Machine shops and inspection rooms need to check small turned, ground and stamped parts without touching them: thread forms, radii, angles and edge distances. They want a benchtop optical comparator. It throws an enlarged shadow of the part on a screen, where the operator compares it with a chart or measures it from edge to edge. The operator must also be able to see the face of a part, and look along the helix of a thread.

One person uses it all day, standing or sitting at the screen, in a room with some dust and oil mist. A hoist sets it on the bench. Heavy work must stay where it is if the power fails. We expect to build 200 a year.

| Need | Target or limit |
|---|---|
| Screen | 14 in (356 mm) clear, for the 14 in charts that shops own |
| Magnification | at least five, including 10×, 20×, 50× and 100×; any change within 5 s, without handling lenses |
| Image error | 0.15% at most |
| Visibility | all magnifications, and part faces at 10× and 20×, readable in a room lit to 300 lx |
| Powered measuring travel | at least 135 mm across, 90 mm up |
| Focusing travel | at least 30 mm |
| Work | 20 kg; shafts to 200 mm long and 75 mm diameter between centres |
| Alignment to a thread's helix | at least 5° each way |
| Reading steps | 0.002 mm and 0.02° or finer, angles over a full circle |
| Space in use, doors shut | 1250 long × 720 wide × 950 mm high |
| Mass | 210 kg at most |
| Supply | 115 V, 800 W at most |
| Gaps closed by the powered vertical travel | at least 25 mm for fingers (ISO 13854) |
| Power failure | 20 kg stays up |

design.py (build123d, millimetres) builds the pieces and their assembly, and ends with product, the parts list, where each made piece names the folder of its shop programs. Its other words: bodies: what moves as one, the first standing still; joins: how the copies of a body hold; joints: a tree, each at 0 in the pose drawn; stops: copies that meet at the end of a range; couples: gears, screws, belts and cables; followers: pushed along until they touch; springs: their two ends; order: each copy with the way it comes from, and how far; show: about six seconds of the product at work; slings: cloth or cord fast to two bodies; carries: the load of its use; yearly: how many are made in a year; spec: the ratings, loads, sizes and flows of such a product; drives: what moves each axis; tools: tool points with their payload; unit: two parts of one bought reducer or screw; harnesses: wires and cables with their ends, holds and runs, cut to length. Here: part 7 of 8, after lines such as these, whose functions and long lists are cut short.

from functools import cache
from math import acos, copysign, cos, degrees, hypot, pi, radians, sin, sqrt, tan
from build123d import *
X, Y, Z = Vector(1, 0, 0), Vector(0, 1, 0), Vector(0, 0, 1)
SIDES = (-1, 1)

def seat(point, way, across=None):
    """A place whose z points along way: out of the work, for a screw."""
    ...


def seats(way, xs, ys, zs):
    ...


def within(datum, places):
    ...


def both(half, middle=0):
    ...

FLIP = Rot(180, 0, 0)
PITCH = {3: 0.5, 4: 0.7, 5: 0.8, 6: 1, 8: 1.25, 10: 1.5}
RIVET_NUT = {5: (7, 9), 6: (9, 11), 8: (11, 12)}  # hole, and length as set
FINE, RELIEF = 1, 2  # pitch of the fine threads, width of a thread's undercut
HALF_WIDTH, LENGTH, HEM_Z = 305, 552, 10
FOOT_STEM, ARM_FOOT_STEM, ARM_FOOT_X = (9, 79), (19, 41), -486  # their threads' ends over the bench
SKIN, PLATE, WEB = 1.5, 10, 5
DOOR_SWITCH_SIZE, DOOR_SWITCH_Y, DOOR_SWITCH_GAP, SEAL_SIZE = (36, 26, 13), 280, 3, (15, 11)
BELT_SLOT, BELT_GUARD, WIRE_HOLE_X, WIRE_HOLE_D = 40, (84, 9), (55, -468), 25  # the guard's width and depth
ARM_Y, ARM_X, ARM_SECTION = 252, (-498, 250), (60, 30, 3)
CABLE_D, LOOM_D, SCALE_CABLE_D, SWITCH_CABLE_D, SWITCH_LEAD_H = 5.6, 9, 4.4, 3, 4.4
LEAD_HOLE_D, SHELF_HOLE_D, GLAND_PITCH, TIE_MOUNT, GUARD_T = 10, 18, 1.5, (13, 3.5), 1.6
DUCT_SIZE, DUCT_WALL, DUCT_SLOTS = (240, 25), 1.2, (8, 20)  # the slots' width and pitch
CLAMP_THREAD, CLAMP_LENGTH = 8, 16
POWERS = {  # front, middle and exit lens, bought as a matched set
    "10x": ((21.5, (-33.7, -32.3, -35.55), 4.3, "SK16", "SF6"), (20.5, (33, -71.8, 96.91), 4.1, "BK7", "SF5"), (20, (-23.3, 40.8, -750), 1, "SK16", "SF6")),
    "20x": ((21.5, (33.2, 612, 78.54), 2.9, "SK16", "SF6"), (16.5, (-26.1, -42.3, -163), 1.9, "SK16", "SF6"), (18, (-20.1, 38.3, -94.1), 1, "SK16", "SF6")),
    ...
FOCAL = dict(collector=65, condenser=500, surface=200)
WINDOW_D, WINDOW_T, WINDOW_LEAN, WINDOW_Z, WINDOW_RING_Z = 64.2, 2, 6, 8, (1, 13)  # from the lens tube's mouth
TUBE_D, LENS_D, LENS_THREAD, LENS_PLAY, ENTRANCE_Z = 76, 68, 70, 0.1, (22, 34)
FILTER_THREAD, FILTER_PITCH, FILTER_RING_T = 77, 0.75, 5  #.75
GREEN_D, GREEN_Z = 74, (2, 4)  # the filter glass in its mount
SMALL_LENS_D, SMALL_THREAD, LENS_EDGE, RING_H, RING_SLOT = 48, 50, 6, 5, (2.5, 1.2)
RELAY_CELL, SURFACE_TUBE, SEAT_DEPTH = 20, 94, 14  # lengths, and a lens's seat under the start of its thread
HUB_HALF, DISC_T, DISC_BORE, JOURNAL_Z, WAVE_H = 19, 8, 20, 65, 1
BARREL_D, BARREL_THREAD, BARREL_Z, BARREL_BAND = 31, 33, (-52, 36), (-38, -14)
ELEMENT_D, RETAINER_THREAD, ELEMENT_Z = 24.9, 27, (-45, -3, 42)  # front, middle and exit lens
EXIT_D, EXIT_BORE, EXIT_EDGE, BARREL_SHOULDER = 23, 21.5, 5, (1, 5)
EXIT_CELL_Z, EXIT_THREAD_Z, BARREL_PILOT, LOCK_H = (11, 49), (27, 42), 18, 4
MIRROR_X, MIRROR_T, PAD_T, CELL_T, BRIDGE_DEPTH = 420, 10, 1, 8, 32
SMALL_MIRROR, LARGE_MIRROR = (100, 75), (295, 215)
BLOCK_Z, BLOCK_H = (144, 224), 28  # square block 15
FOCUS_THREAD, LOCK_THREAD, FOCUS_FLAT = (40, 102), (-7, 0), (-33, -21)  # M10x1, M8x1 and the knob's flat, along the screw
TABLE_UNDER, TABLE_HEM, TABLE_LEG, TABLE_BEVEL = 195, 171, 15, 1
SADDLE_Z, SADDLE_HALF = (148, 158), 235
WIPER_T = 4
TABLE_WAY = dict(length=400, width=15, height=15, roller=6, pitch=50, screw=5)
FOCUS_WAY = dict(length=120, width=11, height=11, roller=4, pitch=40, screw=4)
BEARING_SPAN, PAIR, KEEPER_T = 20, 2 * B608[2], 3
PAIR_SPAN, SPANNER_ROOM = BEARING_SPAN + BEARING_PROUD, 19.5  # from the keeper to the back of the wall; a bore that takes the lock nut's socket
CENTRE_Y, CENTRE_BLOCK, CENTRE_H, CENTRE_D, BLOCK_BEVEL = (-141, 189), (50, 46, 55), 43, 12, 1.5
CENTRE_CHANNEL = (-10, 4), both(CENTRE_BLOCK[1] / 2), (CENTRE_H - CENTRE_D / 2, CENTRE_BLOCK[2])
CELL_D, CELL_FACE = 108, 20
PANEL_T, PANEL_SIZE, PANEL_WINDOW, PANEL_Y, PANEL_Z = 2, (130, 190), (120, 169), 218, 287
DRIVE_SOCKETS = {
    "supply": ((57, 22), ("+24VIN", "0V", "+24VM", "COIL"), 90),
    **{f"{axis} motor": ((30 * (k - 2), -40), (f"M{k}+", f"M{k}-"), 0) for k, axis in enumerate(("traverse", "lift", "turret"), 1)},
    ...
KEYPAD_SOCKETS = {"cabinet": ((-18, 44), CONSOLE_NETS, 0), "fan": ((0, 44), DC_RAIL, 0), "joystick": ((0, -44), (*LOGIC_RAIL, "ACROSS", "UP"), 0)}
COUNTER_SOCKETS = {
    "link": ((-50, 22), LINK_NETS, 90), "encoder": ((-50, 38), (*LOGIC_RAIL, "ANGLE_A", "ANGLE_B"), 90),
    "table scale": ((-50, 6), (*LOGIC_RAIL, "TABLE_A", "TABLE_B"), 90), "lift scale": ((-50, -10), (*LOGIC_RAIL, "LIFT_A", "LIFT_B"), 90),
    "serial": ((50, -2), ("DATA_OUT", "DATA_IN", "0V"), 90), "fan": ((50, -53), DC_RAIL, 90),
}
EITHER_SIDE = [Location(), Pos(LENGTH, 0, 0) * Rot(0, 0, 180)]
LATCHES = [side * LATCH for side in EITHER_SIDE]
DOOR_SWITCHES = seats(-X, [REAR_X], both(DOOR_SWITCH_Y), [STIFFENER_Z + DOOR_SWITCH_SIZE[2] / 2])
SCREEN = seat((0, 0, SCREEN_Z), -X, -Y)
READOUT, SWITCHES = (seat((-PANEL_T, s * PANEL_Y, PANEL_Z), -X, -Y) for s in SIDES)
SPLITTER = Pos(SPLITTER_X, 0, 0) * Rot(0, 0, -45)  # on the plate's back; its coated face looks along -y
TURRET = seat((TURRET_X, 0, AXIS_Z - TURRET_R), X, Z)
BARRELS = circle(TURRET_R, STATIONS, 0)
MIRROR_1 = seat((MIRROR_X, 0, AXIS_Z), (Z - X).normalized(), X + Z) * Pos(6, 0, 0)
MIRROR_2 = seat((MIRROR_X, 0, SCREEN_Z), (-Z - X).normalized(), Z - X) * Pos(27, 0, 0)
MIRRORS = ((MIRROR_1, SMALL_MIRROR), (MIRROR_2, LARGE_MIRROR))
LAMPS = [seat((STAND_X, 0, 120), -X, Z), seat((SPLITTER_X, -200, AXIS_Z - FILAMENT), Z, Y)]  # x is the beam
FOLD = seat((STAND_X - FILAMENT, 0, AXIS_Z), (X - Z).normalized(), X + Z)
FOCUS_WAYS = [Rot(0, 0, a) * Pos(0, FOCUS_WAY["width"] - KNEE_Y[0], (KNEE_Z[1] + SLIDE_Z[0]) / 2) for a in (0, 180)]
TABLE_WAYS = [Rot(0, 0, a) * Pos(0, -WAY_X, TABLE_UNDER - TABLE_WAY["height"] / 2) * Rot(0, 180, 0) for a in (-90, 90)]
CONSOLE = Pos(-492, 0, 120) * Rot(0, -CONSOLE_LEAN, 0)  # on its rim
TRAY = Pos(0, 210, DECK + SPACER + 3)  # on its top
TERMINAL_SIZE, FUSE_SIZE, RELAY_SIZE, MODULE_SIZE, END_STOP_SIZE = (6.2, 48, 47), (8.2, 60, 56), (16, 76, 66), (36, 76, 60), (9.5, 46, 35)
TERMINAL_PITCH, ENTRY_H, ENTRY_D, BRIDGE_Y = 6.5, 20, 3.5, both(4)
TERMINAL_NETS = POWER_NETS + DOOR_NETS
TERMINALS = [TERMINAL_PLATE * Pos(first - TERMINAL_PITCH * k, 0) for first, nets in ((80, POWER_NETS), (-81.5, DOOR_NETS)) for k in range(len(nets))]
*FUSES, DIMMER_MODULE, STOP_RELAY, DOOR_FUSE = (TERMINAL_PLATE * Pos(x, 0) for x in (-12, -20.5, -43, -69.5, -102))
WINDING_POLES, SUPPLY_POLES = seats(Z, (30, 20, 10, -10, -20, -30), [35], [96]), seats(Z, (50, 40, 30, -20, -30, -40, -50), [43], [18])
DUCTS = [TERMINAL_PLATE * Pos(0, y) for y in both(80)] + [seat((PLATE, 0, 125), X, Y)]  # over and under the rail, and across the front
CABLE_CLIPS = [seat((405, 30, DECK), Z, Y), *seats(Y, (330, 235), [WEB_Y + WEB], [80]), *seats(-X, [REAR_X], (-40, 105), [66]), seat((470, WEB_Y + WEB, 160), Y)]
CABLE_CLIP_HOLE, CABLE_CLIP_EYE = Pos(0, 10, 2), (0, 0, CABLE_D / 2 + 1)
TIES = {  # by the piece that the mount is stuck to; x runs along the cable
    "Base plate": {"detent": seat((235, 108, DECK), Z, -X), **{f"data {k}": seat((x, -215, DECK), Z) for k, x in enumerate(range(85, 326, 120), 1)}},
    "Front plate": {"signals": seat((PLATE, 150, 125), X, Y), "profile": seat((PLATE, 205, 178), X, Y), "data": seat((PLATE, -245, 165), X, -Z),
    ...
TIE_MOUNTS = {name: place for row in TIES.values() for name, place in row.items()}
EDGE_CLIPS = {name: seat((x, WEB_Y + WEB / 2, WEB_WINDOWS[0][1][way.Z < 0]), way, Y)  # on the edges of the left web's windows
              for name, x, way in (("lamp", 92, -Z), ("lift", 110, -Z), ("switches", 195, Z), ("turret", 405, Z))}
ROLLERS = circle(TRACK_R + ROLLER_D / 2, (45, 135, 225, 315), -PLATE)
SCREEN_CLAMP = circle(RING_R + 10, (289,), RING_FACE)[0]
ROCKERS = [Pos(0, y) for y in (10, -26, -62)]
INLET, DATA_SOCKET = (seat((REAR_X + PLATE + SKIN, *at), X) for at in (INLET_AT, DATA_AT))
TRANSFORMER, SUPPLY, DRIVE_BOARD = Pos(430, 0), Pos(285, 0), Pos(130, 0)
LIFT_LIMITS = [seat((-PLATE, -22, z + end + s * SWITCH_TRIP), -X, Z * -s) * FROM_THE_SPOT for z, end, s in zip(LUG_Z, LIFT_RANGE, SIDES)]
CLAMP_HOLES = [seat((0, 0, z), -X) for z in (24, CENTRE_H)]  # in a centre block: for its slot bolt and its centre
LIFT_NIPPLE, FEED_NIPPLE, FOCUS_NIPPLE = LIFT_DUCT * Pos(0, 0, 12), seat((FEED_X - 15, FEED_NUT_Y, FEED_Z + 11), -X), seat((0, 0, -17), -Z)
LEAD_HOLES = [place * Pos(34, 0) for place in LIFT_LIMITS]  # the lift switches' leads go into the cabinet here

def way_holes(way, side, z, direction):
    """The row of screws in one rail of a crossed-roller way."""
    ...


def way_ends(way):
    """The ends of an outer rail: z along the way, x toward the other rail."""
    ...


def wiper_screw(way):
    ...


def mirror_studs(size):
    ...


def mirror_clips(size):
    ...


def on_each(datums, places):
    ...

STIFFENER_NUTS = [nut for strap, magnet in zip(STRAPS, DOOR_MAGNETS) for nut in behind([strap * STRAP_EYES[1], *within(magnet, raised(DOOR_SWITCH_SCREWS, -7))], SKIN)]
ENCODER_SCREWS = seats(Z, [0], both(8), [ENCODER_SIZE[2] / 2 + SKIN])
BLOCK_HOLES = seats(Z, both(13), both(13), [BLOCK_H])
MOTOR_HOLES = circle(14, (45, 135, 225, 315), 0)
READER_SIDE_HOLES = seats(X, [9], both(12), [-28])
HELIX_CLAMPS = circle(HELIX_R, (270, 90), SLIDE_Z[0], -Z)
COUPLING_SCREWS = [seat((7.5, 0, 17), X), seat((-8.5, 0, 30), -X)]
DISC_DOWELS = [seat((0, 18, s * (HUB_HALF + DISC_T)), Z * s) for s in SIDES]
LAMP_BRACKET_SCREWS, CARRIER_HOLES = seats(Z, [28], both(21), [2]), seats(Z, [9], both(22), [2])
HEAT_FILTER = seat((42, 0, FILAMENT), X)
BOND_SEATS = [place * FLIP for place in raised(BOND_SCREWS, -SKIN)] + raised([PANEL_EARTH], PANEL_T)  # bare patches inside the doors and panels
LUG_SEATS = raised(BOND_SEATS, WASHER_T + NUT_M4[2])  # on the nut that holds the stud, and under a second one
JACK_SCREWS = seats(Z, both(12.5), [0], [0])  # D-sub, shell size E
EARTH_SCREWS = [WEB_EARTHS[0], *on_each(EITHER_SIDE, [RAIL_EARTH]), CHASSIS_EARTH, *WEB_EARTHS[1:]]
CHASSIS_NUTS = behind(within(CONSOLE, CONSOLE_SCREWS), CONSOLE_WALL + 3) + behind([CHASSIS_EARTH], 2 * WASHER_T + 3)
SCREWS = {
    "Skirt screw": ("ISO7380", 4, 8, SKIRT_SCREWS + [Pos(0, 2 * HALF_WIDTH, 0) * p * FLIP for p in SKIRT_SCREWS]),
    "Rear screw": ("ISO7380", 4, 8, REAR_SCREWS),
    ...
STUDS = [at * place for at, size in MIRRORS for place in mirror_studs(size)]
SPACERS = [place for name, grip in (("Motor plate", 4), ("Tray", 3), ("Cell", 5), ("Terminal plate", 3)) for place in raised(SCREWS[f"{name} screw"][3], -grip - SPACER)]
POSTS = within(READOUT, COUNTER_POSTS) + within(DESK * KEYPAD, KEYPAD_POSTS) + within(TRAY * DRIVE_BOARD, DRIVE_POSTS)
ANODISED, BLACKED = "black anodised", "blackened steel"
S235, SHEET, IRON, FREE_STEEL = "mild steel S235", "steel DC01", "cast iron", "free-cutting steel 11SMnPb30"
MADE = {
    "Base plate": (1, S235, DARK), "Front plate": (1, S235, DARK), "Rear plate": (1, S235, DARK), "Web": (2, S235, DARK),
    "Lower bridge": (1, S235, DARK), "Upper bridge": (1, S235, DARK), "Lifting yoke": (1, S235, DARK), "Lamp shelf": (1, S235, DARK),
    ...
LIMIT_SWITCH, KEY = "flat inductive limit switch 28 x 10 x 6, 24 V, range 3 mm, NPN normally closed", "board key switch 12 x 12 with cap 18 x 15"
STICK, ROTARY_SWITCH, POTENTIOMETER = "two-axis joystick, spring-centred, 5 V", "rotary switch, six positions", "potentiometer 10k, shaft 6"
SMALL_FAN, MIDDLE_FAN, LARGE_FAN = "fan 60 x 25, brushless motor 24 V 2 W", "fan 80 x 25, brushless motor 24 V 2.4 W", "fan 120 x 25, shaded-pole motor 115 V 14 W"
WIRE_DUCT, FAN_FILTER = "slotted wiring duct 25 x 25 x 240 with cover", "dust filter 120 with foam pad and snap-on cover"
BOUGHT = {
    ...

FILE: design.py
    "Collector lens": (2, f"plano-convex condenser lens 48, f {FOCAL['collector']}", "clear", 29),
    "Glass spring": (4, "stainless wave spring washer 43 x 47.5, free height 2.5, 20 N at 1", "stainless steel", 1),
    "Lamp fan": (1, MIDDLE_FAN, "black plastic", 65), "Lamp fan rotor": (1, MIDDLE_FAN, "black plastic", 25), "Lamp fan guard": (1, "wire finger guard 80", "chrome", 17),
    "Console stud": (8, "STUD M3x10", BLACKED, None), "Console nut": (8, "ISO4032 M3", "zinc steel", None),
    "Joystick base": (1, STICK, "black plastic", 60), "Joystick lever": (1, STICK, "black plastic", 20), "Joystick nut": (4, "ISO4032 M3", "zinc steel", None),
    "Stop key": (1, KEY + ", red", "#d0342c plastic", 2), "Start key": (1, KEY + ", green", "#3fa066 plastic", 2), "Console key": (14, KEY, "white plastic", 2),
    "Console fan": (1, SMALL_FAN, "black plastic", 45), "Console fan rotor": (1, SMALL_FAN, "black plastic", 15),
    "Fold mirror": (1, "cold mirror 66 x 54 x 3", "chrome", 27), "Condenser lens": (1, f"condenser lens 68, f {FOCAL['condenser']}", "clear", 65),
    "Green filter": (1, f"green filter glass {GREEN_D} x 2", "clear", 22),
    "Axis display": (2, "LED display, seven digits, red", "#c8202c plastic", 22), "Angle display": (1, "LED display, five digits, red", "#c8202c plastic", 11),
    "Readout key": (12, KEY, "white plastic", 2), "Send key": (1, "board key switch 12 x 12 with round cap 22, red", "#b0202c plastic", 3),
    "Rocker switch": (3, "SWITCH rocker", "black plastic", None),
    "Selector": (1, ROTARY_SWITCH, "black plastic", 16), "Selector shaft": (1, ROTARY_SWITCH, "steel", 5), "Pointer knob": (1, "pointer knob 28, bore 6", "black plastic", 7),
    "Potentiometer": (1, POTENTIOMETER, "zinc steel", 16), "Potentiometer shaft": (1, POTENTIOMETER, "steel", 9),
    "Pilot lamp": (1, "neon pilot lamp 115 V, M10", "#8a3a1c plastic", 6), "Bush nut": (3, "ISO4035 M10x0.75", "zinc steel", None),
    "Panel stud": (8, "STUD M3x16", BLACKED, None), "Panel nut": (8, "ISO4032 M3", "zinc steel", None), "Standoff": (12, "STANDOFF M3x8", BLACKED, None),
    "Spacer": (14, "spacer 4.3 x 8 x 8", ANODISED, 1),
    "Transformer": (1, "transformer 115 V to 24 V, 320 VA, with thermal fuse", "#3a3a3a paint", 4600), "DC supply": (1, "power supply 115 V to 24 V DC, 108 W", "aluminium", 400),
    "Terminal rail": (1, "DIN rail 35 x 7.5 x 232", "zinc steel", 75), "Earth terminal": (3, "earth terminal block 4 mm2, rail clip", "#8fb82a plastic", 14),
    "Terminal": (14, "feed-through terminal block 4 mm2, 600 V 32 A, rail clip", "grey plastic", 9), "Fuse terminal": (2, "fuse terminal 5 x 20, 10 A, with fuse T8A, rail clip", "black plastic", 18),
    "Mains bridge": (2, "insulated plug-in bridge, 7 poles, 32 A", "#c8402c plastic", 4), "Lamp bridge": (1, "insulated plug-in bridge, 5 poles, 32 A", "#c8402c plastic", 3),
    "Interlock bridge": (1, "insulated plug-in bridge, 2 poles, 32 A", "#c8402c plastic", 1), "End stop": (2, "screw-on end clamp 9.5 for DIN rail", "grey plastic", 9),
    "Interlock fuse": (1, "fuse terminal 5 x 20, 10 A, with fuse F250mA, rail clip", "black plastic", 18),
    "Stop relay": (1, "relay 24 V DC, two poles 8 A, on a socket with rail clip", "#d98a20 plastic", 60),
    "Dimmer module": (1, "lamp dimmer 24 V AC 8 A, rail clip", "grey plastic", 110), "Earth washer": (6, "ISO7089 M4", "zinc steel", None),
    "Mains inlet": (1, "filtered mains inlet C14, 115 V, with fuse T6.3A", "black plastic", 55),
    "Cabinet fan": (1, LARGE_FAN, "black plastic", 260), "Cabinet fan rotor": (1, LARGE_FAN, "black plastic", 70),
    "Fan guard": (1, "wire finger guard 120", "chrome", 35), "Guard nut": (8, "ISO4032 M3", "zinc steel", None), "Inlet nut": (2, "ISO4032 M3", "zinc steel", None),
    "Filter frame": (1, FAN_FILTER, "black plastic", 9), "Filter pad": (1, FAN_FILTER, "black rubber", 3), "Filter cover": (1, FAN_FILTER, "black plastic", 16),
    "Data socket": (1, "female D-sub 9 panel socket with solder cups, RS-232", "zinc steel", 7), "Jack screw": (2, "D-sub jack screw, stud M3", "nickel", 1),
    **{name: (len(places), f"{standard} M{thread}x{length}", "zinc steel" if name in ("Skirt screw", "Bond screw", "Strip screw", "Stop screw", "Console screw", "Clip screw") else BLACKED, None)
       for name, (standard, thread, length, places) in SCREWS.items()},
}


def thread(male, d, pitch, span, places=(Location(),)):
    return [{"male": male, "d": d, "pitch": pitch, "from": (p * Pos(0, 0, span[0])).position, "to": (p * Pos(0, 0, span[1])).position} for p in places]


RADIAL = [seat((0, 0, 0), X)]
THREADS = {
    "Levelling foot": thread(True, 10, 1.5, FOOT_STEM), "Arm foot": thread(True, 8, PITCH[8], ARM_FOOT_STEM), "Eye bolt": thread(True, 10, 1.5, (0, -20)),
    **{f"{name} rivet nut": thread(False, d, PITCH[d], (-ARM_SECTION[2] - 1, -RIVET_NUT[d][1])) for name, d in (("Arm", 6), ("Chassis", 5), ("Foot", 8))},
    "Latch body": thread(True, 16, 1.5, (0, -14)), "Latch plug": thread(False, 4, 0.7, (-18.7, -8.7)),
    "Detent pivot": thread(True, 5, 0.8, (0, -9.5)), "Detent stud": thread(True, 3, 0.5, (0, -9)), "Grease nipple": thread(True, 6, 1, (0, -5)),
    "Screen clamp": thread(True, CLAMP_THREAD, PITCH[CLAMP_THREAD], (-RELIEF, -CLAMP_LENGTH)), "Bezel": thread(False, CLAMP_THREAD, PITCH[CLAMP_THREAD], (-6, -18), [SCREEN_CLAMP]),
    "Encoder": thread(False, 3, 0.5, (-SKIN, -6.5), ENCODER_SCREWS), "Clip pivot": thread(True, 3, 0.5, (0, -5)),
    "Lift block": thread(False, 4, 0.7, (0, -6.5), BLOCK_HOLES), "Lift screw": thread(True, 10, 1, (0, -6)),
    "Lift nut": thread(False, 4, 0.7, (0, -8), seats(Z, [0], both(17), [0])),
    "Screw pulley": thread(False, 3, 0.5, (6, 13.9), RADIAL), "Motor pulley": thread(False, 3, 0.5, (3, 9.1), RADIAL),
    **dict.fromkeys(("Lift motor", "Traverse motor", "Turret motor"), thread(False, 3, 0.5, (0, -7.5), MOTOR_HOLES)),
    "Lift reader": thread(False, 3, 0.5, (0, -7.5), READER_SIDE_HOLES),
    "Table reader": thread(False, 3, 0.5, (0, 7.5), seats(Z, [0], both(22), [SADDLE_Z[1] - TABLE_UNDER])),
    "Focus screw": thread(True, 10, FINE, FOCUS_THREAD) + thread(True, 8, FINE, LOCK_THREAD), "Focus nut": thread(False, 10, FINE, both(10), RADIAL),
    "Helix clamp": thread(True, 6, 1, (-RELIEF, -23)), "Saddle": thread(False, 6, 1, (-14, -26), HELIX_CLAMPS),
    "Traverse screw": thread(True, 8, FINE, (-1, PAIR_SPAN - PAIR)), "Coupling": thread(False, 3, 0.5, (-4.5, 1), COUPLING_SCREWS),
    **{name: thread(False, way["screw"] + 1, PITCH[way["screw"] + 1], both(way["height"] / 2 - 0.5), way_holes(way, 1, 0, Z))
       for name, way in (("Slide rail", FOCUS_WAY), ("Saddle rail", TABLE_WAY))},
    **{name: thread(False, 6, 1, (0, -CELL_T), mirror_studs(size)) for name, size in (("Small mirror cell", SMALL_MIRROR), ("Large mirror cell", LARGE_MIRROR))},
    **{name: thread(False, 3, 0.5, (-WIPER_T, -11), on_each(way_ends(way), [wiper_screw(way)])) for name, way in (("Knee rail", FOCUS_WAY), ("Table rail", TABLE_WAY))},
    "Data socket": thread(False, 3, 0.5, (-SKIN, -SKIN - 4), JACK_SCREWS), "Jack screw": thread(True, 3, 0.5, (0, -6)),
    "Thumb screw": thread(True, 5, 0.8, (2, 28)), "Centre block": thread(False, 5, 0.8, (-CENTRE_CHANNEL[0][0], CENTRE_BLOCK[0] / 2), CLAMP_HOLES),
    "Lens ring": thread(True, LENS_THREAD, FINE, (0, RING_H)), "Small lens ring": thread(True, SMALL_THREAD, FINE, (0, RING_H)),
    "Lens retainer": thread(True, RETAINER_THREAD, FINE, (0, RING_H)), "Barrel lock ring": thread(False, BARREL_THREAD, FINE, (0, RING_H)),
    "Lens tube": thread(False, LENS_THREAD, FINE, (0, ENTRANCE_Z[0])), "Window ring": thread(True, LENS_THREAD, FINE, (0, WINDOW_RING_Z[1] - WINDOW_RING_Z[0])),
    **{name: thread(False, d, FINE, (mouth - SEAT_DEPTH + LENS_EDGE, mouth))
       for name, d, mouth in (("Condenser cell", LENS_THREAD, CELL_FACE), ("Relay cell", SMALL_THREAD, RELAY_CELL), ("Surface tube", SMALL_THREAD, RELAY_CELL))},
    "Lens barrel": thread(True, BARREL_THREAD, FINE, BARREL_BAND) + thread(False, RETAINER_THREAD, FINE, (BARREL_Z[0], ELEMENT_Z[0]))
    + thread(False, RETAINER_THREAD, FINE, (BARREL_SHOULDER[1] + BARREL_PILOT, BARREL_Z[1])),
    "Exit cell": thread(True, RETAINER_THREAD, FINE, EXIT_THREAD_Z), "Cell lock ring": thread(False, RETAINER_THREAD, FINE, (0, LOCK_H)),
    "Filter ring": thread(False, FILTER_THREAD, FILTER_PITCH, (0, FILTER_RING_T)), "Filter mount": thread(True, FILTER_THREAD, FILTER_PITCH, (-RELIEF, -FILTER_RING_T)),
    "Index plate": thread(False, BARREL_THREAD, FINE, (-HUB_HALF - DISC_T, -HUB_HALF), BARRELS),
    **dict.fromkeys(("Selector", "Potentiometer"), thread(True, 10, 0.75, (-PANEL_T, 6))), "Pilot lamp": thread(True, 10, 0.75, (0, -24)),
    "Reflector": thread(False, 3, 0.5, (0, 5)), "Pointer knob": thread(False, 3, 0.5, (3, 10), [seat((0, 0, 11), X)]),
}
GLASSES = [name for name, row in BOUGHT.items() if row[2] == "clear" or "irror" in row[1]] + ["Screen glass"]
MATERIALS = {**dict.fromkeys(GLASSES, "glass"), **dict.fromkeys(("Fixed leaf", "Door leaf"), S235), **dict.fromkeys(("Loom strain relief", "Scale strain relief"), "nylon"),
             **dict.fromkeys(("Lift belt", "Tyre", "Glazing tape", "Arm grommet", "Chassis grommet"), "rubber"), **dict.fromkeys(("Light seal", "Saddle seal", "Yoke seal", "Filter pad"), "foam"),
             "Shelf grommet": "silicone", "Check strap": "fabric", "Arm plug": "LDPE", "Circlip": "spring steel"}

# One standard part for several jobs; its copies are numbered through them
SHARED = {
    "Button screw M4x8": ("Hatch screw", "Cam screw", "Belt guard screw", "Column cover screw", "Helix scale screw", "Drive cover screw", "Shield screw", "Fan plate screw",
                          "Rear hatch screw"),
    "Button screw M3x6": ("Clip screw", "Encoder foot screw", "Helix mark screw", "Splitter screw", "Cut-out screw", "Heat filter screw", "Counter screw", "Keypad screw", "Drive board screw"),
    "Button screw M3x8": ("Lid screw", "Turret motor screw", "Inlet screw"),
    "Cap screw M3x10": ("Lift limit screw", "Traverse limit screw", "Turret switch screw", "Traverse motor screw"),
    "Cap screw M4x16": ("Lift scale screw", "Table scale screw", "Focus nut screw", "Nut bracket screw", "Disc screw", "Fold screw", "Terminal plate screw"),
    "Cap screw M6x25": ("Rear former screw", "Relay screw", "Pedestal screw", "Bed screw"),
    "Wide washer M6": ("Former washer", "Bed washer"),
    "Nut M3": ("Holder nut", "Cut-out nut", "Console nut", "Joystick nut", "Guard nut", "Inlet nut"),
    "Clinch nut M4": ("Stiffener nut", "Hatch nut", "Chassis nut", "Supply nut", "Terminal plate nut", "Rear hatch nut"),
}
COPIES = {name: [f"{name}-{k + 1}" for k in range(row[0])] for name, row in {**MADE, **BOUGHT}.items()}
SHARED_COPIES = {copy: f"{name}-{k}" for name, jobs in SHARED.items() for k, copy in enumerate((copy for job in jobs for copy in COPIES[job]), 1)}


def piece(name):
    if name in MADE:
        entry = {"folder": name.lower().replace(" ", "_"), "material": MADE[name][1], "finish": MADE[name][2], "inside": "black paint" if name == "Hood" else None}
    else:
        entry = {"bought": BOUGHT[name][1], "finish": BOUGHT[name][2], "grams": BOUGHT[name][3], "material": MATERIALS.get(name),
                 "flexible": name == "Circlip", "set": name.endswith("rivet nut")}  # the one is sprung over its shaft, the others are pulled up in their holes
    return {key: value for key, value in {**entry, "threads": THREADS.get(name)}.items() if value}


def each(names):
    """All copies of the pieces listed; a numbered copy or a group stands for itself."""
    return [SHARED_COPIES.get(copy, copy) for name in names.split(", ") for copy in COPIES.get(name, [name])]


def join(how, these, those):
    """Each of these to its own one of those, or to the one they share."""
    these, those = each(these), each(those)
    return [[copy, those[k * len(those) // len(these)], how] for k, copy in enumerate(these)]


def put(names, *moves):
    """One step; the moves lead from the place outward."""
    way = {"path": list(moves)} if len(moves) > 1 else {"from": moves[0].normalized(), "travel": moves[0].length} if moves else {}
    return [{"put": each(names), **way}]


def along_axes(name, places, travel, only=None):
    """Copies that each come along their own axis: one step for each direction."""
    steps = {}
    for k, place in enumerate(places):
        if only is None or k + 1 in only:
            steps.setdefault(tuple(round(v, 6) for v in out(place)), []).append(f"{name}-{k + 1}")
    return [step for way, copies in steps.items() for step in put(", ".join(copies), Vector(way) * travel)]


def screw_in(names, only=None):
    return [step for name in names.split(", ") for step in along_axes(name, SCREWS[name][3], SCREWS[name][2] + 12, only)]


def group(name, *steps):
    return [{"group": name, "steps": sum(steps, [])}]


def out(place):
    return place.z_axis.direction


def hinge(name, on, place, **more):
    return {"name": name, "type": "hinge", "on": on, "moves": name, "at": place.position, "axis": out(place), **more}


def lamp_unit(k):
    """The bracket with its glasses, and the carrier with its lamp."""
    up, beam, pair = out(LAMPS[k - 1]), out(LAMPS[k - 1] * HEAT_FILTER), (2 * k - 1, 2 * k)
    glasses = group(f"collector {k}", put(f"Lamp bracket-{k}"), *[put(f"{name}-{k}", beam * 20) for name in ("Glass spring", "Heat filter", "Glass cell")],
                    screw_in("Heat filter screw", pair), *[put(copy, beam * 20) for copy in (f"Glass spring-{k + 2}", f"Collector lens-{k}", f"Glass cell-{k + 2}")],
                    screw_in("Collector screw", pair), put(f"Thermal cut-out-{k}", beam * -20), screw_in("Cut-out screw", pair), put(", ".join(f"Cut-out nut-{n}" for n in pair), beam * 10))
    return glasses + group(f"lamp {k}", put(f"Lamp carrier-{k}"), put(f"Lamp holder-{k}", up * 80), screw_in("Holder screw", pair), put(", ".join(f"Holder nut-{n}" for n in pair), up * -10),
                           put(f"Reflector-{k}", beam * 20), screw_in("Reflector screw", [k]), put(f"Lamp-{k}", up * 80))


def fit_lamp(k, *moves):
    pair = (2 * k - 1, 2 * k)
    return (put(f"@collector {k}", *moves) + screw_in("Lamp bracket screw", pair) + put(f"@lamp {k}", *moves)
            + along_axes("Carrier washer", on_each(LAMPS, CARRIER_HOLES), 20, pair) + screw_in("Carrier screw", pair))


def mirror_unit(name, k):
    face, studs, clips = out(MIRRORS[k][0]), range(3 * k + 1, 3 * k + 4), range(4 * k + 1, 4 * k + 1 + len(mirror_clips(MIRRORS[k][1])))
    return group(name, put(f"{name} cell"), along_axes("Mirror stud", STUDS, -20, studs), along_axes("Mirror spring", STUDS, -40, studs),
                 along_axes("Mirror pad", STUDS, 20, studs), put(name, face * 30),
                 put(", ".join(f"Mirror clip-{n}" for n in clips), face * 30), screw_in("Mirror clip screw", clips))


def lens_unit(k, power):
    cell = group(f"exit cell {k}", put(f"Exit cell-{k}"), put(f"Exit lens {power}", X * 20), put(f"Cell lock ring-{k}", X * -40))
    return cell + group(f"lens {k}", put(f"Lens barrel-{k}"), *[put(copy, X * -70) for copy in (f"Middle lens {power}", f"Stop sleeve-{k}", f"Lens group {power}", f"Lens retainer-{k}")])


def focus_way(k):
    ends = (2 * k - 1, 2 * k)
    return group(f"focus way {k}", put(f"Knee rail-{k}, Slide rail-{k}"), along_axes("Knee wiper", on_each(FOCUS_WAYS, way_ends(FOCUS_WAY)), 20, ends),
                 screw_in("Knee wiper screw", ends)) + put(f"@focus way {k}", Z * 30)


FROM_THE_SCREEN = [(X * -100, Y * -200 * s + Z * 130, X * -550) for s in SIDES]  # the way to a latch rail through the open hood
PAST_THE_DUCT = Z * 30, X * 20, Z * 450
BOND_PARTS = ("Bond lock washer", "Bond nut", "Lug washer", "Lug nut")


def bond_stack(k):
    return [step for name in BOND_PARTS for step in put(f"{name}-{k}", out(BOND_SEATS[k - 1]) * 20)]


def door_unit(k):
    up, slope, side, nuts = out(LATCHES[k - 1]), LATCHES[k - 1].y_axis.direction, Y * SIDES[k - 1], range(3 * k - 2, 3 * k + 1)
    stiffener = group(f"stiffener {k}", put(f"Door stiffener-{k}"), along_axes("Stiffener nut", STIFFENER_NUTS, 20, nuts))
    door = group(f"door {k}", put(f"Door-{k}"), put(f"@stiffener {k}", side * -30), put(f"Fixed leaf-{k}, Door leaf-{k}", Z * -30),
                 put(f"Latch body-{k}, Latch plug-{k}", up * 40), put(f"Latch nut-{k}", up * -30), put(f"Latch cam-{k}", up * -20), screw_in("Cam screw, Bond screw", [k]),
                 bond_stack(k), put(f"Door magnet-{k}", Z * 20), screw_in("Interlock screw", (2 * k + 3, 2 * k + 4)),
                 put(f"Check strap-{k}", side * -60), put(f"Strap washer-{2 * k}", Z * -20), screw_in("Strap screw", [2 * k]), put(f"Skirt-{k}", side * 30))
    return stiffener + door + put(f"@door {k}", slope * -15, side * 200) + [step for name in ("washer", "screw") for step in put(f"Strap {name}-{2 * k - 1}", up * -20, *FROM_THE_SCREEN[k - 1])]


def bearing(kind, k):
    return f"{kind} bearing inner-{k}, {kind} bearing outer-{k}"


def mounts(name):
    return ", ".join(f"Tie mount-{list(TIE_MOUNTS).index(tie) + 1}" for tie in TIES[name])


def earth_point(k, *moves):
    return [step for name in ("Earth lock washer", "Earth washer", "Earth screw") for step in put(f"{name}-{k}", *moves)]


LEAN = out(CONSOLE)
ORDER = [
    # The frame
    put("Base plate"), put("Front plate", X * -50), put("Web-2", Z * 800), put("Lower bridge, Upper bridge, Lifting yoke, Web brace", Y * -500), put("Web-1", Y * -300),
    put("Lamp shelf", Y * -200), put("Rear plate", X * 50), put("Side rail-1, Side rail-2, Latch rail-1", Y * -150), put("Side rail-3, Side rail-4, Latch rail-2", Y * 150),
    put("Levelling foot", Z * -80), put("Foot nut-1, Foot nut-3", Z * 30, Y * -200), put("Foot nut-2, Foot nut-4", Z * 30, Y * 200),
    *[group(f"arm {k + 1}", put(f"Arm-{k + 1}"), put(", ".join(each("Arm rivet nut, Chassis rivet nut")[k::2]), Z * 20), put(f"Foot rivet nut-{k + 1}", Z * -20))
      + put(f"@arm {k + 1}", Z * -50) for k in range(2)],
    put(", ".join(each("Arm screw")[::2]), Z * 28, Y * -100), screw_in("Arm screw", (2, 4, 6)),
    *[group(f"arm foot {k}", put(f"Arm foot-{k}"), put(f"Arm foot nut-{k}", Z * 30)) + put(f"@arm foot {k}", Z * -30) for k in (1, 2)],
    put("Arm plug", X * 30), put("Arm grommet", Z * 30), put("Belt guard", Z * -40), screw_in("Belt guard screw"),
    *[put(mount, out(place) * 15, Z * (90 if name == "Base plate" else 160) - Z * place.position.Z, Y * copysign(350, place.position.Y))
      for name in ("Base plate", "Front plate") for mount, place in zip(each(mounts(name)), TIES[name].values())],
    put(mounts("Web-2"), Y * 20), put(mounts("Lamp shelf"), Z * -10, Y * -100), put(mounts("Rear plate"), X * -10, Z * -30, X * 60),
    put("Edge clip-1, Edge clip-2", Z * -20, Y * 40, Z * 20, Y * 200), put("Edge clip-3, Edge clip-4", Z * 20, Y * 200),
    put("Door switch", X * -30), screw_in("Interlock screw", range(1, 5)), put("Duct-3", X * 60, Z * 200), screw_in("Duct screw", (5, 6)),
    put("Shelf grommet", Z * 20), *[put(f"Light seal-{k}", place.y_axis.direction * 20) for k, place in enumerate(LATCHES, 1)],
    # Column, relay housing and lift
    group("lift screw", put("Lift screw, Lift nut"), put("Screw pulley", Z * -50), screw_in("Hub screw", [1])),
    group("column", put("Column"), put("Column dowel", X * 30), put("Lift stop, Lift limit switch", X * -80), screw_in("Lift limit screw"),
          put("Lift rail-1, Lift block-1, Lift block-2", X * -60), put("Lift rail-2, Lift block-3, Lift block-4", X * -60), screw_in("Lift rail screw", (1, 2, 6, 7)),
          [{**screw_in("Lift rail screw", (3, 4, 5, 8, 9, 10))[0], "aside": dict(zip(each("Lift block"), (Z * (57 - BLOCK_Z[0]), Z * (120 - BLOCK_Z[1])) * 2))}],
          put("@lift screw", Z * 32, X * -100), put(bearing("Lift", 2), Z * -40), put(bearing("Lift", 1), Z * -30), put("Lift lock nut", Z * -20),
          put("Lift keeper", Z * -20), screw_in("Lift keeper screw")),
    put("@column", X * -100), screw_in("Column screw"),
    group("splitter", put("Splitter frame"), put("Beamsplitter", SPLITTER.y_axis.direction * -20), put("Relay lid", Z * 20), screw_in("Splitter screw")),
    group("relay", put("Relay housing"), put("Relay cell", X * 30), put("Light trap", Y * 30), screw_in("Port screw", range(5, 13)), put("Relay lens", X * 30),
          put("Small lens ring-2", X * 20), put("@splitter", Z * 90), screw_in("Lid screw"), put(mounts("Relay housing"), Z * -20)),
    put("Duct cover-3", X * 20),
    group("lift motor", put("Motor plate"), put("Lift motor, Lift motor shaft", Z * 40), screw_in("Lift motor screw"), put("Motor pulley", Z * -30), screw_in("Hub screw", [2])),
    put(", ".join(each("Spacer")[:4]), *PAST_THE_DUCT), put("@lift motor", *PAST_THE_DUCT), put("Motor plate screw", *PAST_THE_DUCT),
    [{"put": each("Lift belt"), "in_place": "threaded"}],
    put("@relay", X * 16, Z * 300), screw_in("Relay screw"),
    put("Knee", X * -200), screw_in("Knee screw, Lift nut screw"), put("Grease nipple-1", out(LIFT_NIPPLE) * 20),
    group("window", put("Window ring"), put("Quarter-wave window", X * 20)),
    group("lens tube", put("Lens tube"), put("Entrance lens", X * -50), put("Lens ring-1", X * -30), put("@window", X * -20)),
    put("@lens tube", X * -200), screw_in("Tube screw"),
    put("Column cover", X * -3, Z * 320), put("Cover spacer", Z * -30), screw_in("Column cover screw, Cover foot screw"), put("Hole plug-1", X * -5, Z * -40),
    put("Column strip-1", Y * -30), put("Column strip-2", Y * 30), screw_in("Strip screw"),
    put("Lift scale, Lift reader", X * -2, Y * 20, X * -120), screw_in("Lift scale screw"), put("Reader arm", Y * 60), screw_in("Reader arm screw, Lift reader screw"),
    put("Loom gland, Scale gland", X * -30),
    # Focus slide
    put("Focus stop", Z * 30), *[focus_way(k) for k in (1, 2)], screw_in("Focus rail screw, Focus preload screw"),
    group("focus screw", put("Focus screw"), put(bearing("Screw", 4), X * -60), put(bearing("Screw", 3), X * -50), put("Lock nut-2", X * -50)),
    put("@focus screw", X * -120), put("Bearing keeper-2", X * -50), screw_in("Keeper screw", range(5, 9)), put("Hand knob-2", X * -30),
    screw_in("Knob screw", [2]), put("Knob cap-2", X * -10), put("Focus nut", X * 50, Y * 60), put("Grease nipple-2", Z * -20),
    group("focus slide", put("Focus slide"), put("Helix pivot", Z * 30), put("Helix scale", Z * -30), screw_in("Helix scale screw")),
    put("@focus slide", Z * 60), screw_in("Slide screw, Focus nut screw"),  # only now is the way preloaded, and its rail locked through the slide
    # Table and saddle, built upside down
    group("traverse screw", put("Traverse screw, Traverse nut"), put("Nut bracket", Y * -200), screw_in("Traverse nut screw"), put("Grease nipple-3", X * -20),
          put("Coupling", Y * 30), screw_in("Coupling screw", [2])),
    group("traverse drive", put("Bearing block"), put(bearing("Screw", 1), Y * 30), put(bearing("Screw", 2), Y * 20), put("Bearing keeper-1", Y * 20),
          screw_in("Keeper screw", range(1, 5)), put("@traverse screw", Y * 60), put("Lock nut-1", Y * -40),
          put("Hand knob-1", Y * -30), screw_in("Knob screw", [1]), put("Knob cap-1", Y * -10)),
    group("traverse motor", put("Motor block"), put("Traverse motor, Traverse motor shaft", Y * 40), screw_in("Traverse motor screw")),
    group("saddle", put("Saddle"), put("Feed stop", Z * 30), put("Traverse limit switch, " + mounts("Saddle"), Z * 20), screw_in("Traverse limit screw"),
          put("Index mark-3", Y * 20), screw_in("Helix mark screw")),
    group("stage", put("Table"), put("Table stop", Z * -50), put("Table rail-1, Saddle rail-1", Z * -50), put("Table rail-2, Saddle rail-2", Z * -50),
          screw_in("Table rail screw"), along_axes("Table wiper", on_each(TABLE_WAYS, way_ends(TABLE_WAY)), 60), screw_in("Table wiper screw"),
          put("Table scale, Table reader", Z * -60), screw_in("Table scale screw"), put("@saddle", Z * -60),
          screw_in("Saddle screw, Preload screw, Table reader screw, Stop screw"),  # the preloaded rail is locked through the saddle
          put("@traverse drive", X * -100), put("@traverse motor", Y * 20, X * -100), screw_in("Block screw, Nut bracket screw"),
          put("Coupling screw-1", X * 12, Z * 60), put("Drive cover", Z * 80), put("Loom strain relief, Scale strain relief, Hole plug-2", X * -20), screw_in("Drive cover screw")),
    put("@stage", Z * 200), put("Helix clamp", Z * -30),
    *[group(f"centre {k}", put(f"Centre block-{k}"), put(f"Slot bolt-{k}", Z * -50), put(f"Centre-{k}", Y * 80 * s), put(f"Thumb screw-{2 * k - 1}, Thumb screw-{2 * k}", X * -40))
      + put(f"@centre {k}", Y * 150 * s) for k, s in zip((1, 2), SIDES)],
    # Turret, mirrors and surface lamp
    group("detent arm", put("Detent arm"), put("Detent bush", X * 20), put("Detent stud, Detent roller", X * 30)),
    group("pinion", put("Drive dog"), put("Dog pin", X * 20), put("Pinion", X * -20), put("Circlip", X * -10)),
    group("turret motor", put("Turret bracket"), put("Turret motor, Turret motor shaft", X * 40), screw_in("Turret motor screw"), put("@pinion", X * -40), screw_in("Hub screw", [3])),
    *[lens_unit(k, power) for k, power in enumerate(POWERS, 1)],
    group("front pedestal", put("Pedestal-1"), put("Turret switch-2", X * 20), screw_in("Turret switch screw", (3, 4)), put(mounts("Pedestal-1"), X * -20)),
    group("turret", put("Turret spindle"), along_axes("Disc dowel", within(TURRET, DISC_DOWELS), 30),
          put("Index plate", X * -70), put("Turret gear", X * 70), screw_in("Disc screw"), put("Home flag", X * -30),
          *[put(f"@lens {k}", X * -130) for k in range(1, 7)], put("Barrel lock ring", X * -40), *[put(f"@exit cell {k}", X * 40) for k in range(1, 7)],
          put(bearing("Turret", 1), X * -20), put(bearing("Turret", 2), X * 20),
          put("@front pedestal", X * -30), put("Wave washer", X * 20), put("Pedestal-2", X * 30)),

    group("turret bed", put("Turret bed"), put("Detent block", Z * 30), screw_in("Detent block screw"), put("Turret switch-1, Detent spring", Z * 30),
          screw_in("Turret switch screw", (1, 2)), put("@detent arm", Z * 40), put("Detent pivot", X * 30),
          put("@turret motor", Z * 40), put("Bracket washer", Z * 20), screw_in("Turret bracket screw"),
          put("@turret", Y * 6 + Z * 5, Z * 100), put("Pedestal dowel", Z * 40), screw_in("Pedestal screw")),
    put("Bed shim", Z * 300), put("@turret bed", Z * 5, X * -15, Z * 320, X * -450), put("Bed washer", Z * 300), put("Bed screw", Z * 300),
    mirror_unit("Small mirror", 0), put("@Small mirror", out(MIRROR_1) * 30, Z * 200, X * -550), *[along_axes(name, STUDS, -25, (1, 2, 3)) for name in ("Stud washer", "Stud nut")],
    group("surface tube", put("Surface tube"), put("Surface condenser", Y * -100), put("Small lens ring-1", Y * -100)),
    put("@surface tube", Y * -300), screw_in("Port screw", range(1, 5)), put("Tube collar", Y * -40),
    lamp_unit(2), fit_lamp(2, Z * 7, Y * -200),
    group("lamp fan", put("Fan plate"), put(mounts("Fan plate"), Z * 20), put("Lamp fan, Lamp fan rotor", Y * -40), put("Lamp fan guard", Y * -20), screw_in("Lamp fan screw"),
          put(", ".join(each("Guard nut")[4:]), Y * -20)),
    put("@lamp fan", Y * -200), screw_in("Fan plate screw"), put("Lamp shield", Z * 95, Y * -200), screw_in("Shield screw"),
    # Electrics
    group("tray", put("Tray"), put("Transformer nut, Supply nut", Z * -10), along_axes("Standoff", POSTS, -20, range(9, 13)), put("Transformer, DC supply, Drive board", Z * 60),
          screw_in("Transformer screw, Supply screw, Drive board screw")),
    along_axes("Spacer", SPACERS, 30, range(5, 9)), put("@tray", Z * 100, Y * 200), screw_in("Tray screw"),
    group("terminals", put("Terminal plate"), put("Terminal plate nut", Y * -10), put("Terminal rail, Duct-1, Duct-2, " + mounts("Terminal plate"), Y * 30),
          screw_in("Terminal rail screw"), screw_in("Duct screw", range(1, 5)),
          put("End stop-1", X * 60), put("Earth terminal, Terminal, Fuse terminal, Interlock fuse, Stop relay, Dimmer module", X * -240), put("End stop-2", X * -60),
          put("Mains bridge, Lamp bridge, Interlock bridge", Y * 20)),
    along_axes("Spacer", SPACERS, 30, range(11, 15)), put("@terminals", Z * 25, Y * 200), screw_in("Terminal plate screw"),
    *[earth_point(k, Y * 20) for k in (1, 5, 6)], earth_point(2, Z * 20, Y * -50), earth_point(3, Z * 20, Y * 50),
    put("Cable clip-1, Cable clip-4, Cable clip-5", Z * 40, X * 200), put("Cable clip-2, Cable clip-3, Cable clip-6", Y * 10, Z * 40, Y * 140, Z * 80, Y * 60),
    put("Cable clip screw-1", Z * 50, X * 200), put("Cable clip screw-4, Cable clip screw-5", X * -18, Z * 40, X * 60),
    put("Cable clip screw-2, Cable clip screw-3, Cable clip screw-6", Y * 18, Z * 50, Y * 130, Z * 80, Y * 60),
    group("counter board", put("Counter board"), put("Axis display, Angle display, Readout key, Send key", X * -20)),
    group("readout", put("Readout panel"), put("Panel stud-1, Panel stud-2, Panel stud-3, Panel stud-4", X * -30), along_axes("Standoff", POSTS, -20, range(1, 5)),
          put("@counter board", X * 30), screw_in("Counter screw")),
    group("switches", put("Switch panel"), put("Panel stud-5, Panel stud-6, Panel stud-7, Panel stud-8, Earth stud, Rocker switch, Pilot lamp", X * -40),
          bond_stack(4), put("Selector, Selector shaft", X * 40),
          put("Potentiometer, Potentiometer shaft", X * 60), put("Bush nut-1, Bush nut-2", X * -40), put("Bush nut-3", X * 40), put("Pointer knob, Dimmer knob", X * -50),
          screw_in("Small knob screw", [2]), screw_in("Knob screw", [3]), put("Knob cap-3", X * -10)),
    put("@readout", X * -60), put("@switches", X * -60), put("Panel nut", X * 15),
    # Console and lamp house
    group("chassis", put("Console chassis"), along_axes("Chassis nut", CHASSIS_NUTS, 10), put("Stand nut", Z * -10)),
    put("@chassis", Z * 100), screw_in("Chassis screw"), put("Chassis grommet", Z * 20), put("Console fan, Console fan rotor", Z * 60), screw_in("Console fan screw"),
    put(mounts("Console chassis"), Z * 20), earth_point(4, Z * 20),
    group("keypad", put("Keypad board"), put("Stop key, Start key, Console key", LEAN * 20)),
    group("desk", put("Console panel"), put("Console stud", LEAN * 20), along_axes("Standoff", POSTS, -20, range(5, 9)), put("@keypad", LEAN * -30), screw_in("Keypad screw"),
          put("Joystick base, Joystick lever", LEAN * 50), screw_in("Joystick screw"), put("Joystick nut", LEAN * -40)),
    group("console", put("Console wall"), put("Console tie", LEAN * 20), put("@desk", LEAN * 50), put("Console nut", LEAN * -140)),
    put("@console", LEAN * 150), screw_in("Console screw"),
    lamp_unit(1),
    group("fold mirror", put("Fold bracket"), put("Fold mirror", out(FOLD) * 20)),
    group("lamp stand", put("Lamp stand"), put("Stand foot", Z * -20), screw_in("Stand screw"), fit_lamp(1, X * -80),
          put("@fold mirror", X * -80), screw_in("Fold screw")),
    put("@lamp stand", Z * 150), put("Stand foot screw", Z * 260),
    group("condenser", put("Condenser cell"), put("Condenser lens", X * 30), put("Lens ring-2", X * 20)),
    put("@condenser", X * 20, Z * 150), put("Spacer-9, Spacer-10", X * 20), put("Filter ring", X * 20), screw_in("Cell screw"),
    group("filter", put("Filter mount"), put("Green filter", X * 20)), put("@filter", X * 20),
    group("lamp house", put("Lamp house"), put("Lamp house liner", X * -40), put("Lamp house front", X * -20)), put("@lamp house", X * -120), screw_in("House screw"),
    # Hood, screen and doors
    group("hood back", put("Hood back"), put("Hatch nut", X * -10)),
    group("hood", put("Hood"), put("Hood former-1", X * -200), put("Hood former-2", X * 100), put("Hood foot", Z * -80), put("@hood back", X * 30),
          *[put(mount, X * 30, SCREEN.position - place.position + X * 20, X * -250) for mount, place in zip(each(mounts("Hood former-1")), TIES["Hood former-1"].values())]),
    put("Saddle seal", Z * 150), put("Yoke seal", Z * 30), put("@hood", Z * 550), put("Hood shim", Z * -50, X * 100),
    *[put(names, X * 25, Z * 150, X * -250) for names in (", ".join(each("Former washer")[:4]), "Former screw")],
    *[put(names, X * -30, Z * -50, X * 100) for names in (", ".join(each("Former washer")[4:]), "Rear former screw")],
    put("Eye bolt", Z * 40),
    mirror_unit("Large mirror", 1), put("@Large mirror", out(MIRROR_2) * 60, X * -750), *[along_axes(name, STUDS, -25, (4, 5, 6)) for name in ("Stud washer", "Stud nut")],
    group("rear panel", put("Rear panel"), put("Rear hatch nut", X * -10), put("Mains inlet, Filter frame", X * 60), put("Cabinet fan, Cabinet fan rotor", X * -40), put("Fan guard, Data socket", X * -20),
          screw_in("Inlet screw, Cabinet fan screw"), screw_in("Bond screw", [3]), bond_stack(3), put(", ".join(each("Guard nut")[:4]), X * -50),
          put("Inlet nut", X * -50), put("Jack screw, Filter pad", X * 20), put("Filter cover", X * 20)),
    put("@rear panel", X * 80), screw_in("Rear screw"), put("Duct cover-1, Duct cover-2", Y * 8, Z * 20, Y * 200),
    door_unit(1), door_unit(2), screw_in("Skirt screw"),
    *[group(f"clip {k}", put(f"Chart clip-{k}"), put(f"Clip button-{k}", X * -10)) for k in range(1, 5)],
    group("screen ring", put("Screen ring"), *[put(names, X * -20) for names in ("Glazing tape", "Screen glass", "Clip pad", "Glass clip, Index mark-1")],
          *[put(f"@clip {k}", X * -20) for k in range(1, 5)], put("Clip washer", X * -20), put("Clip pivot", X * -20), screw_in("Clip screw, Chart peg"), put("Encoder ring", X * 20)),
    group("screen spindle", put("Screen spindle"), put("Tyre-1", X * 20)),
    group("encoder", put("Encoder bracket"), put("Encoder", X * 40), screw_in("Encoder screw")),
    group("screen", put("Bezel"), put("Spindle bush", X * -30), put("@screen ring", X * -50), put("Mark spacer", X * -20), put("Index mark-2", X * -20), screw_in("Mark screw"),
          *[put(f"Screen roller-{k}", (SCREEN * place).x_axis.direction * 50) for k, place in enumerate(ROLLERS, 1)], put("Roller eccentric", X * 30), screw_in("Roller screw"),
          put("@screen spindle", X * 60), put("Screen knob", X * -40), screw_in("Small knob screw", [1]), put("@encoder", X * 40), screw_in("Encoder foot screw"), put("Screen clamp", X * -30)),
    put("@screen", X * -220), screw_in("Bezel screw"),
    put("Hood hatch, Rear hatch", X * 30), screw_in("Hatch screw, Rear hatch screw"),  # once the mirrors are set
]


# Wiring

SOCKETS = {"Drive": DRIVE_SOCKETS, "Keypad": KEYPAD_SOCKETS, "Counter": COUNTER_SOCKETS}
CORE_COLOURS = ("brown", "blue", "black", "white", "grey", "pink", "violet")
LIVE, NEUTRAL, EARTH = "1 mm2 black", "1 mm2 white", "1.5 mm2 green-yellow"
LAMP_FEED, LAMP_RETURN, COMMON_RETURN, LAMP_AMPS = "1.5 mm2 silicone red", "1.5 mm2 silicone white", "4 mm2 silicone white", 6.25
DATA_PLUG = DATA_SOCKET.position - X * 65  # all that goes to the rear panel has a plug or lug, and slack to draw the panel back


def lead(copy, place, way, by="lead", **more):
    return {"on": copy, "by": by, "at": place.position, "out": way, **more}


def poles(copy, places, way, by="ferrule", **more):
    points = [place.position for place in places]
    return lead(copy, Pos(sum(points, Vector()) / len(points)), way, by, pins={str(k): point for k, point in enumerate(points, 1)}, **more)


def entries(units, size, way, across=(0,), heights=(ENTRY_H,)):
    """Where wires go into units on the rail, from above (Z) or below (-Z)."""
    return on_each(units, [Pos(x, -way.Z * size[1] / 2, z) for z in heights for x in across])


def terminals(way, *numbers):
    first = min(k for k in numbers if TERMINAL_NETS[k] != "PE")
    return poles(f"Terminal-{first + 1 - TERMINAL_NETS[:first].count('PE')}", entries([TERMINALS[k] for k in numbers], TERMINAL_SIZE, way), way)


def with_door_fuse(way, number):
    """One of the doors' terminals, and the fuse beside them."""
    return poles("Interlock fuse-1", entries([TERMINALS[number]], TERMINAL_SIZE, way) + entries([DOOR_FUSE], FUSE_SIZE, way), way)


def ring(k, way):
    place = EARTH_SCREWS[k - 1]
    return lead(f"Earth screw-{k}", place * Pos(0, 0, -0.8), way, "ring M4", row=out(place))


def bond(k):
    place = LUG_SEATS[k - 1]
    return lead(f"Bond nut-{k}", place, -Z, "ring M4", row=out(place))


def socket(board, title):
    return {"board": f"{board} board-1", "ref": f"J{list(SOCKETS[board]).index(title) + 1}", "keyed": "marked sleeves", "fitted_in_place": True}


def switch_lead(copy, place):
    return lead(copy, place * Pos(14, 0, SWITCH_LEAD_H), place.x_axis.direction)


def grip(copy, place):
    return {"by": copy, "at": place.position, "along": out(place)}


def clip(k, way):
    return grip(f"Cable clip-{k}", CABLE_CLIPS[k - 1] * seat(CABLE_CLIP_EYE, X * way))


def gland(copy, place):
    return grip(copy, place * Pos(0, 0, 7) * FLIP)


def ties(d, *names, lane=0):
    """Ties round a bundle d across. Cables lie side by side in lanes; those on the saddle are tied before it meets the table."""
    holds = {}
    for name in names:
        place, mount = TIE_MOUNTS[name], f"Tie mount-{list(TIE_MOUNTS).index(name) + 1}"
        holds[name] = {"tie": mount, "at": (place * Pos(0, lane * d, TIE_MOUNT[1] + d / 2)).position, "along": place.x_axis.direction}
        if name in TIES["Saddle"]:
            holds[name]["after"] = mount
    return holds


def edge_tie(name, d, way=Y):
    return {"web edge": {"tie": f"Edge clip-{list(EDGE_CLIPS).index(name) + 1}", "at": (EDGE_CLIPS[name] * Pos(0, 0, TIE_MOUNT[1] + d / 2)).position, "along": way}}


def in_duct(k, along, across=0, height=DUCT_SIZE[1] / 2):
    """A point in a duct, from the middle of its floor."""
    return (DUCTS[k - 1] * Pos(along, across, height)).position


def dressed(*via, **more):
    return {"via": list(via), "dressed": True, **more}


def ducted(k, *via, **more):
    return {**dressed(*via, **more), "in": f"Duct-{k}"}


def through_arm(lane):
    """The way down one grommet, along the left arm's floor and up the other."""
    y, floor, (inner, outer) = ARM_Y + 5 * lane, HEM_Z + ARM_SECTION[2] + 4, WIRE_HOLE_X
    return [[inner, y, 100], [inner, y, 36], [inner - 25, y, floor], [(inner + outer) / 2, y, floor], [outer + 25, y, floor], [outer, y, 36], [outer, y, 70]]


def sleeved(*via):
    return {"via": list(via), "cover": "sleeve"}


def cable(kind, d, start, end, nets, amps=0.1, first=1):
    return {"kind": f"{len(nets)}x{kind}", "d": d, "from": start, "to": end,
            "cores": [[net, str(first + k), str(k + 1), CORE_COLOURS[k], amps] for k, net in enumerate(nets)]}


def twin(nets, amps):
    return cable("0.75 flexible cable", CABLE_D, "feed", "motor", nets, amps)


def switch_cables(title, *ends):
    return [cable("0.08 robot cable", SWITCH_CABLE_D, "inputs", end, DRIVE_SOCKETS[title][1][3 * k:3 * k + 3], 0.02, 3 * k + 1) for k, end in enumerate(ends)]


def counter_cable(title, end):
    return cable("0.14 screened robot cable, grey", SCALE_CABLE_D, title, end, [net for net in COUNTER_SOCKETS[title][1] if net], 0.2)


def strands(start, end, nets):
    return [[net, f"{start}.{k + 1}", f"{end}.{k + 1}", f"AWG26 {CORE_COLOURS[k]}", 0.1] for k, net in enumerate(nets)]


def rocker(k):
    return poles(f"Rocker switch-{k + 1}", [SWITCHES * ROCKERS[k] * Pos(x, 0, -17.1) for x in both(3.5)], X, "spade 4.8")


def windings(*numbers):
    return poles("Transformer-1", [TRAY * TRANSFORMER * WINDING_POLES[k] for k in numbers], Z)


def supply_poles(*numbers):
    """From 0: L, N, earth, -V, -V, +V, +V. The logic and interlock feeds share the last in a twin ferrule."""
    return poles("DC supply-1", [TRAY * SUPPLY * SUPPLY_POLES[k] for k in numbers], Z)


def lift_switch(k, name):
    title, lane = f"{name} lift switch", 4 * SIDES[k]
    hole = LEAD_HOLES[k].position - Z * 3 * SIDES[k]
    return {"name": title.capitalize(), "after": "Column screw-1",
            "ends": {"switch": switch_lead(f"Lift limit switch-{k + 1}", LIFT_LIMITS[k]), "inputs": {**socket("Drive", title), "after": "Tray screw-1"}},
            "holds": ties(SWITCH_CABLE_D, "signals", lane=SIDES[k] / 2),
            "runs": [ducted(3, "switch", 236, hole - X * SWITCH_LEAD_H, hole + X * 30, in_duct(3, -20, -lane, 8 + 4 * k), in_duct(3, 110, lane, 5), "signals"),
                     ["signals", 115 + 10 * k, [40, 190 + 10 * k, 120], "inputs"]],
            "cables": switch_cables(title, "switch")}


def counter_feed(title, lane, rise, unit, holds, runs, *way):
    """A cable that crosses the cabinet's front in the duct, and rises to the counter."""
    through = [in_duct(3, along, 5 * lane, 18) for along in (125, -90)]
    return {"name": title.capitalize(), "after": "Panel nut-1", "ends": {"unit": unit, title: socket("Counter", title)},
            "holds": {**holds, **ties(SCALE_CABLE_D, "readout", "counter", lane=-lane)},
            "runs": [*runs, ducted(3, *way, *through, "readout"), ["readout", 92 - 7 * lane, "counter", rise, title]],
            "cables": [counter_cable(title, "unit")]}


def door_strap(k):
    side = EITHER_SIDE[k - 1]
    return {"name": f"Door strap {k}", "after": f"Door-{k}",
            "ends": {"frame": ring(k + 1, side.x_axis.direction), "door": bond(k)},
            "runs": [["frame", 175, (side * Pos(482, -290, 175)).position, "door"]],
            "wires": [["PE", "frame.1", "door.1", "1.5 mm2 flex green-yellow"]]}


def interlock(k, name, rail, nets, *way):
    """A door's switch. Both lie in series between their fuse and the stop relay's coil."""
    place, drop = DOOR_SWITCHES[k], -80 - 20 * k
    return {"name": f"{name} interlock", "after": "Panel nut-1",
            "ends": {"switch": lead(f"Door switch-{k + 1}", place * Pos(-SIDES[k] * DOOR_SWITCH_SIZE[0] / 2, 0, 6), -Y * SIDES[k]), "rail": rail},
            "holds": {**ties(4.2, *[stop for stop in way if isinstance(stop, str)]), **ties(4.2, "doors", lane=SIDES[k] / 2)},
            "runs": [["switch", *way, "doors"], ducted(1, "doors", 304 + 22 * k, in_duct(1, 120, -4 - 4 * k, 20), in_duct(1, drop, -4 - 4 * k, 20), "rail")],
            "cables": [cable("0.25 cable", 4.2, "rail", "switch", nets, 0.03)]}


HARNESSES = [
    {"name": "Earth lead", "after": "Rear screw-1",
     "ends": {"inlet": lead("Mains inlet-1", INLET * Pos(0, -9, -42), -X, "spade 6.3"), "frame": ring(1, -Z)},
     "runs": [["inlet", 180, [465, 200, 190], [470, 160, 180], "frame"]],
     "wires": [["PE", "inlet.1", "frame.1", EARTH]]},
    {"name": "Panel earth", "after": "Rear screw-1",
     "ends": {"frame": ring(5, X), "panel": bond(3)},
     "runs": [["frame", 180, [520, 150, 190], "panel"]],
     "wires": [["PE", "frame.1", "panel.1", EARTH]]},
    {"name": "Rail earth", "after": "Panel nut-1",
     "ends": {"frame": ring(6, Z), "rail": poles("Earth terminal-1", entries([TERMINALS[2]], TERMINAL_SIZE, Z), Z)},
     "runs": [["frame", 145, [425, 152, 286], [368, 158, 290], "rail"]],
     "wires": [["PE", "frame.1", "rail.1", EARTH]]},
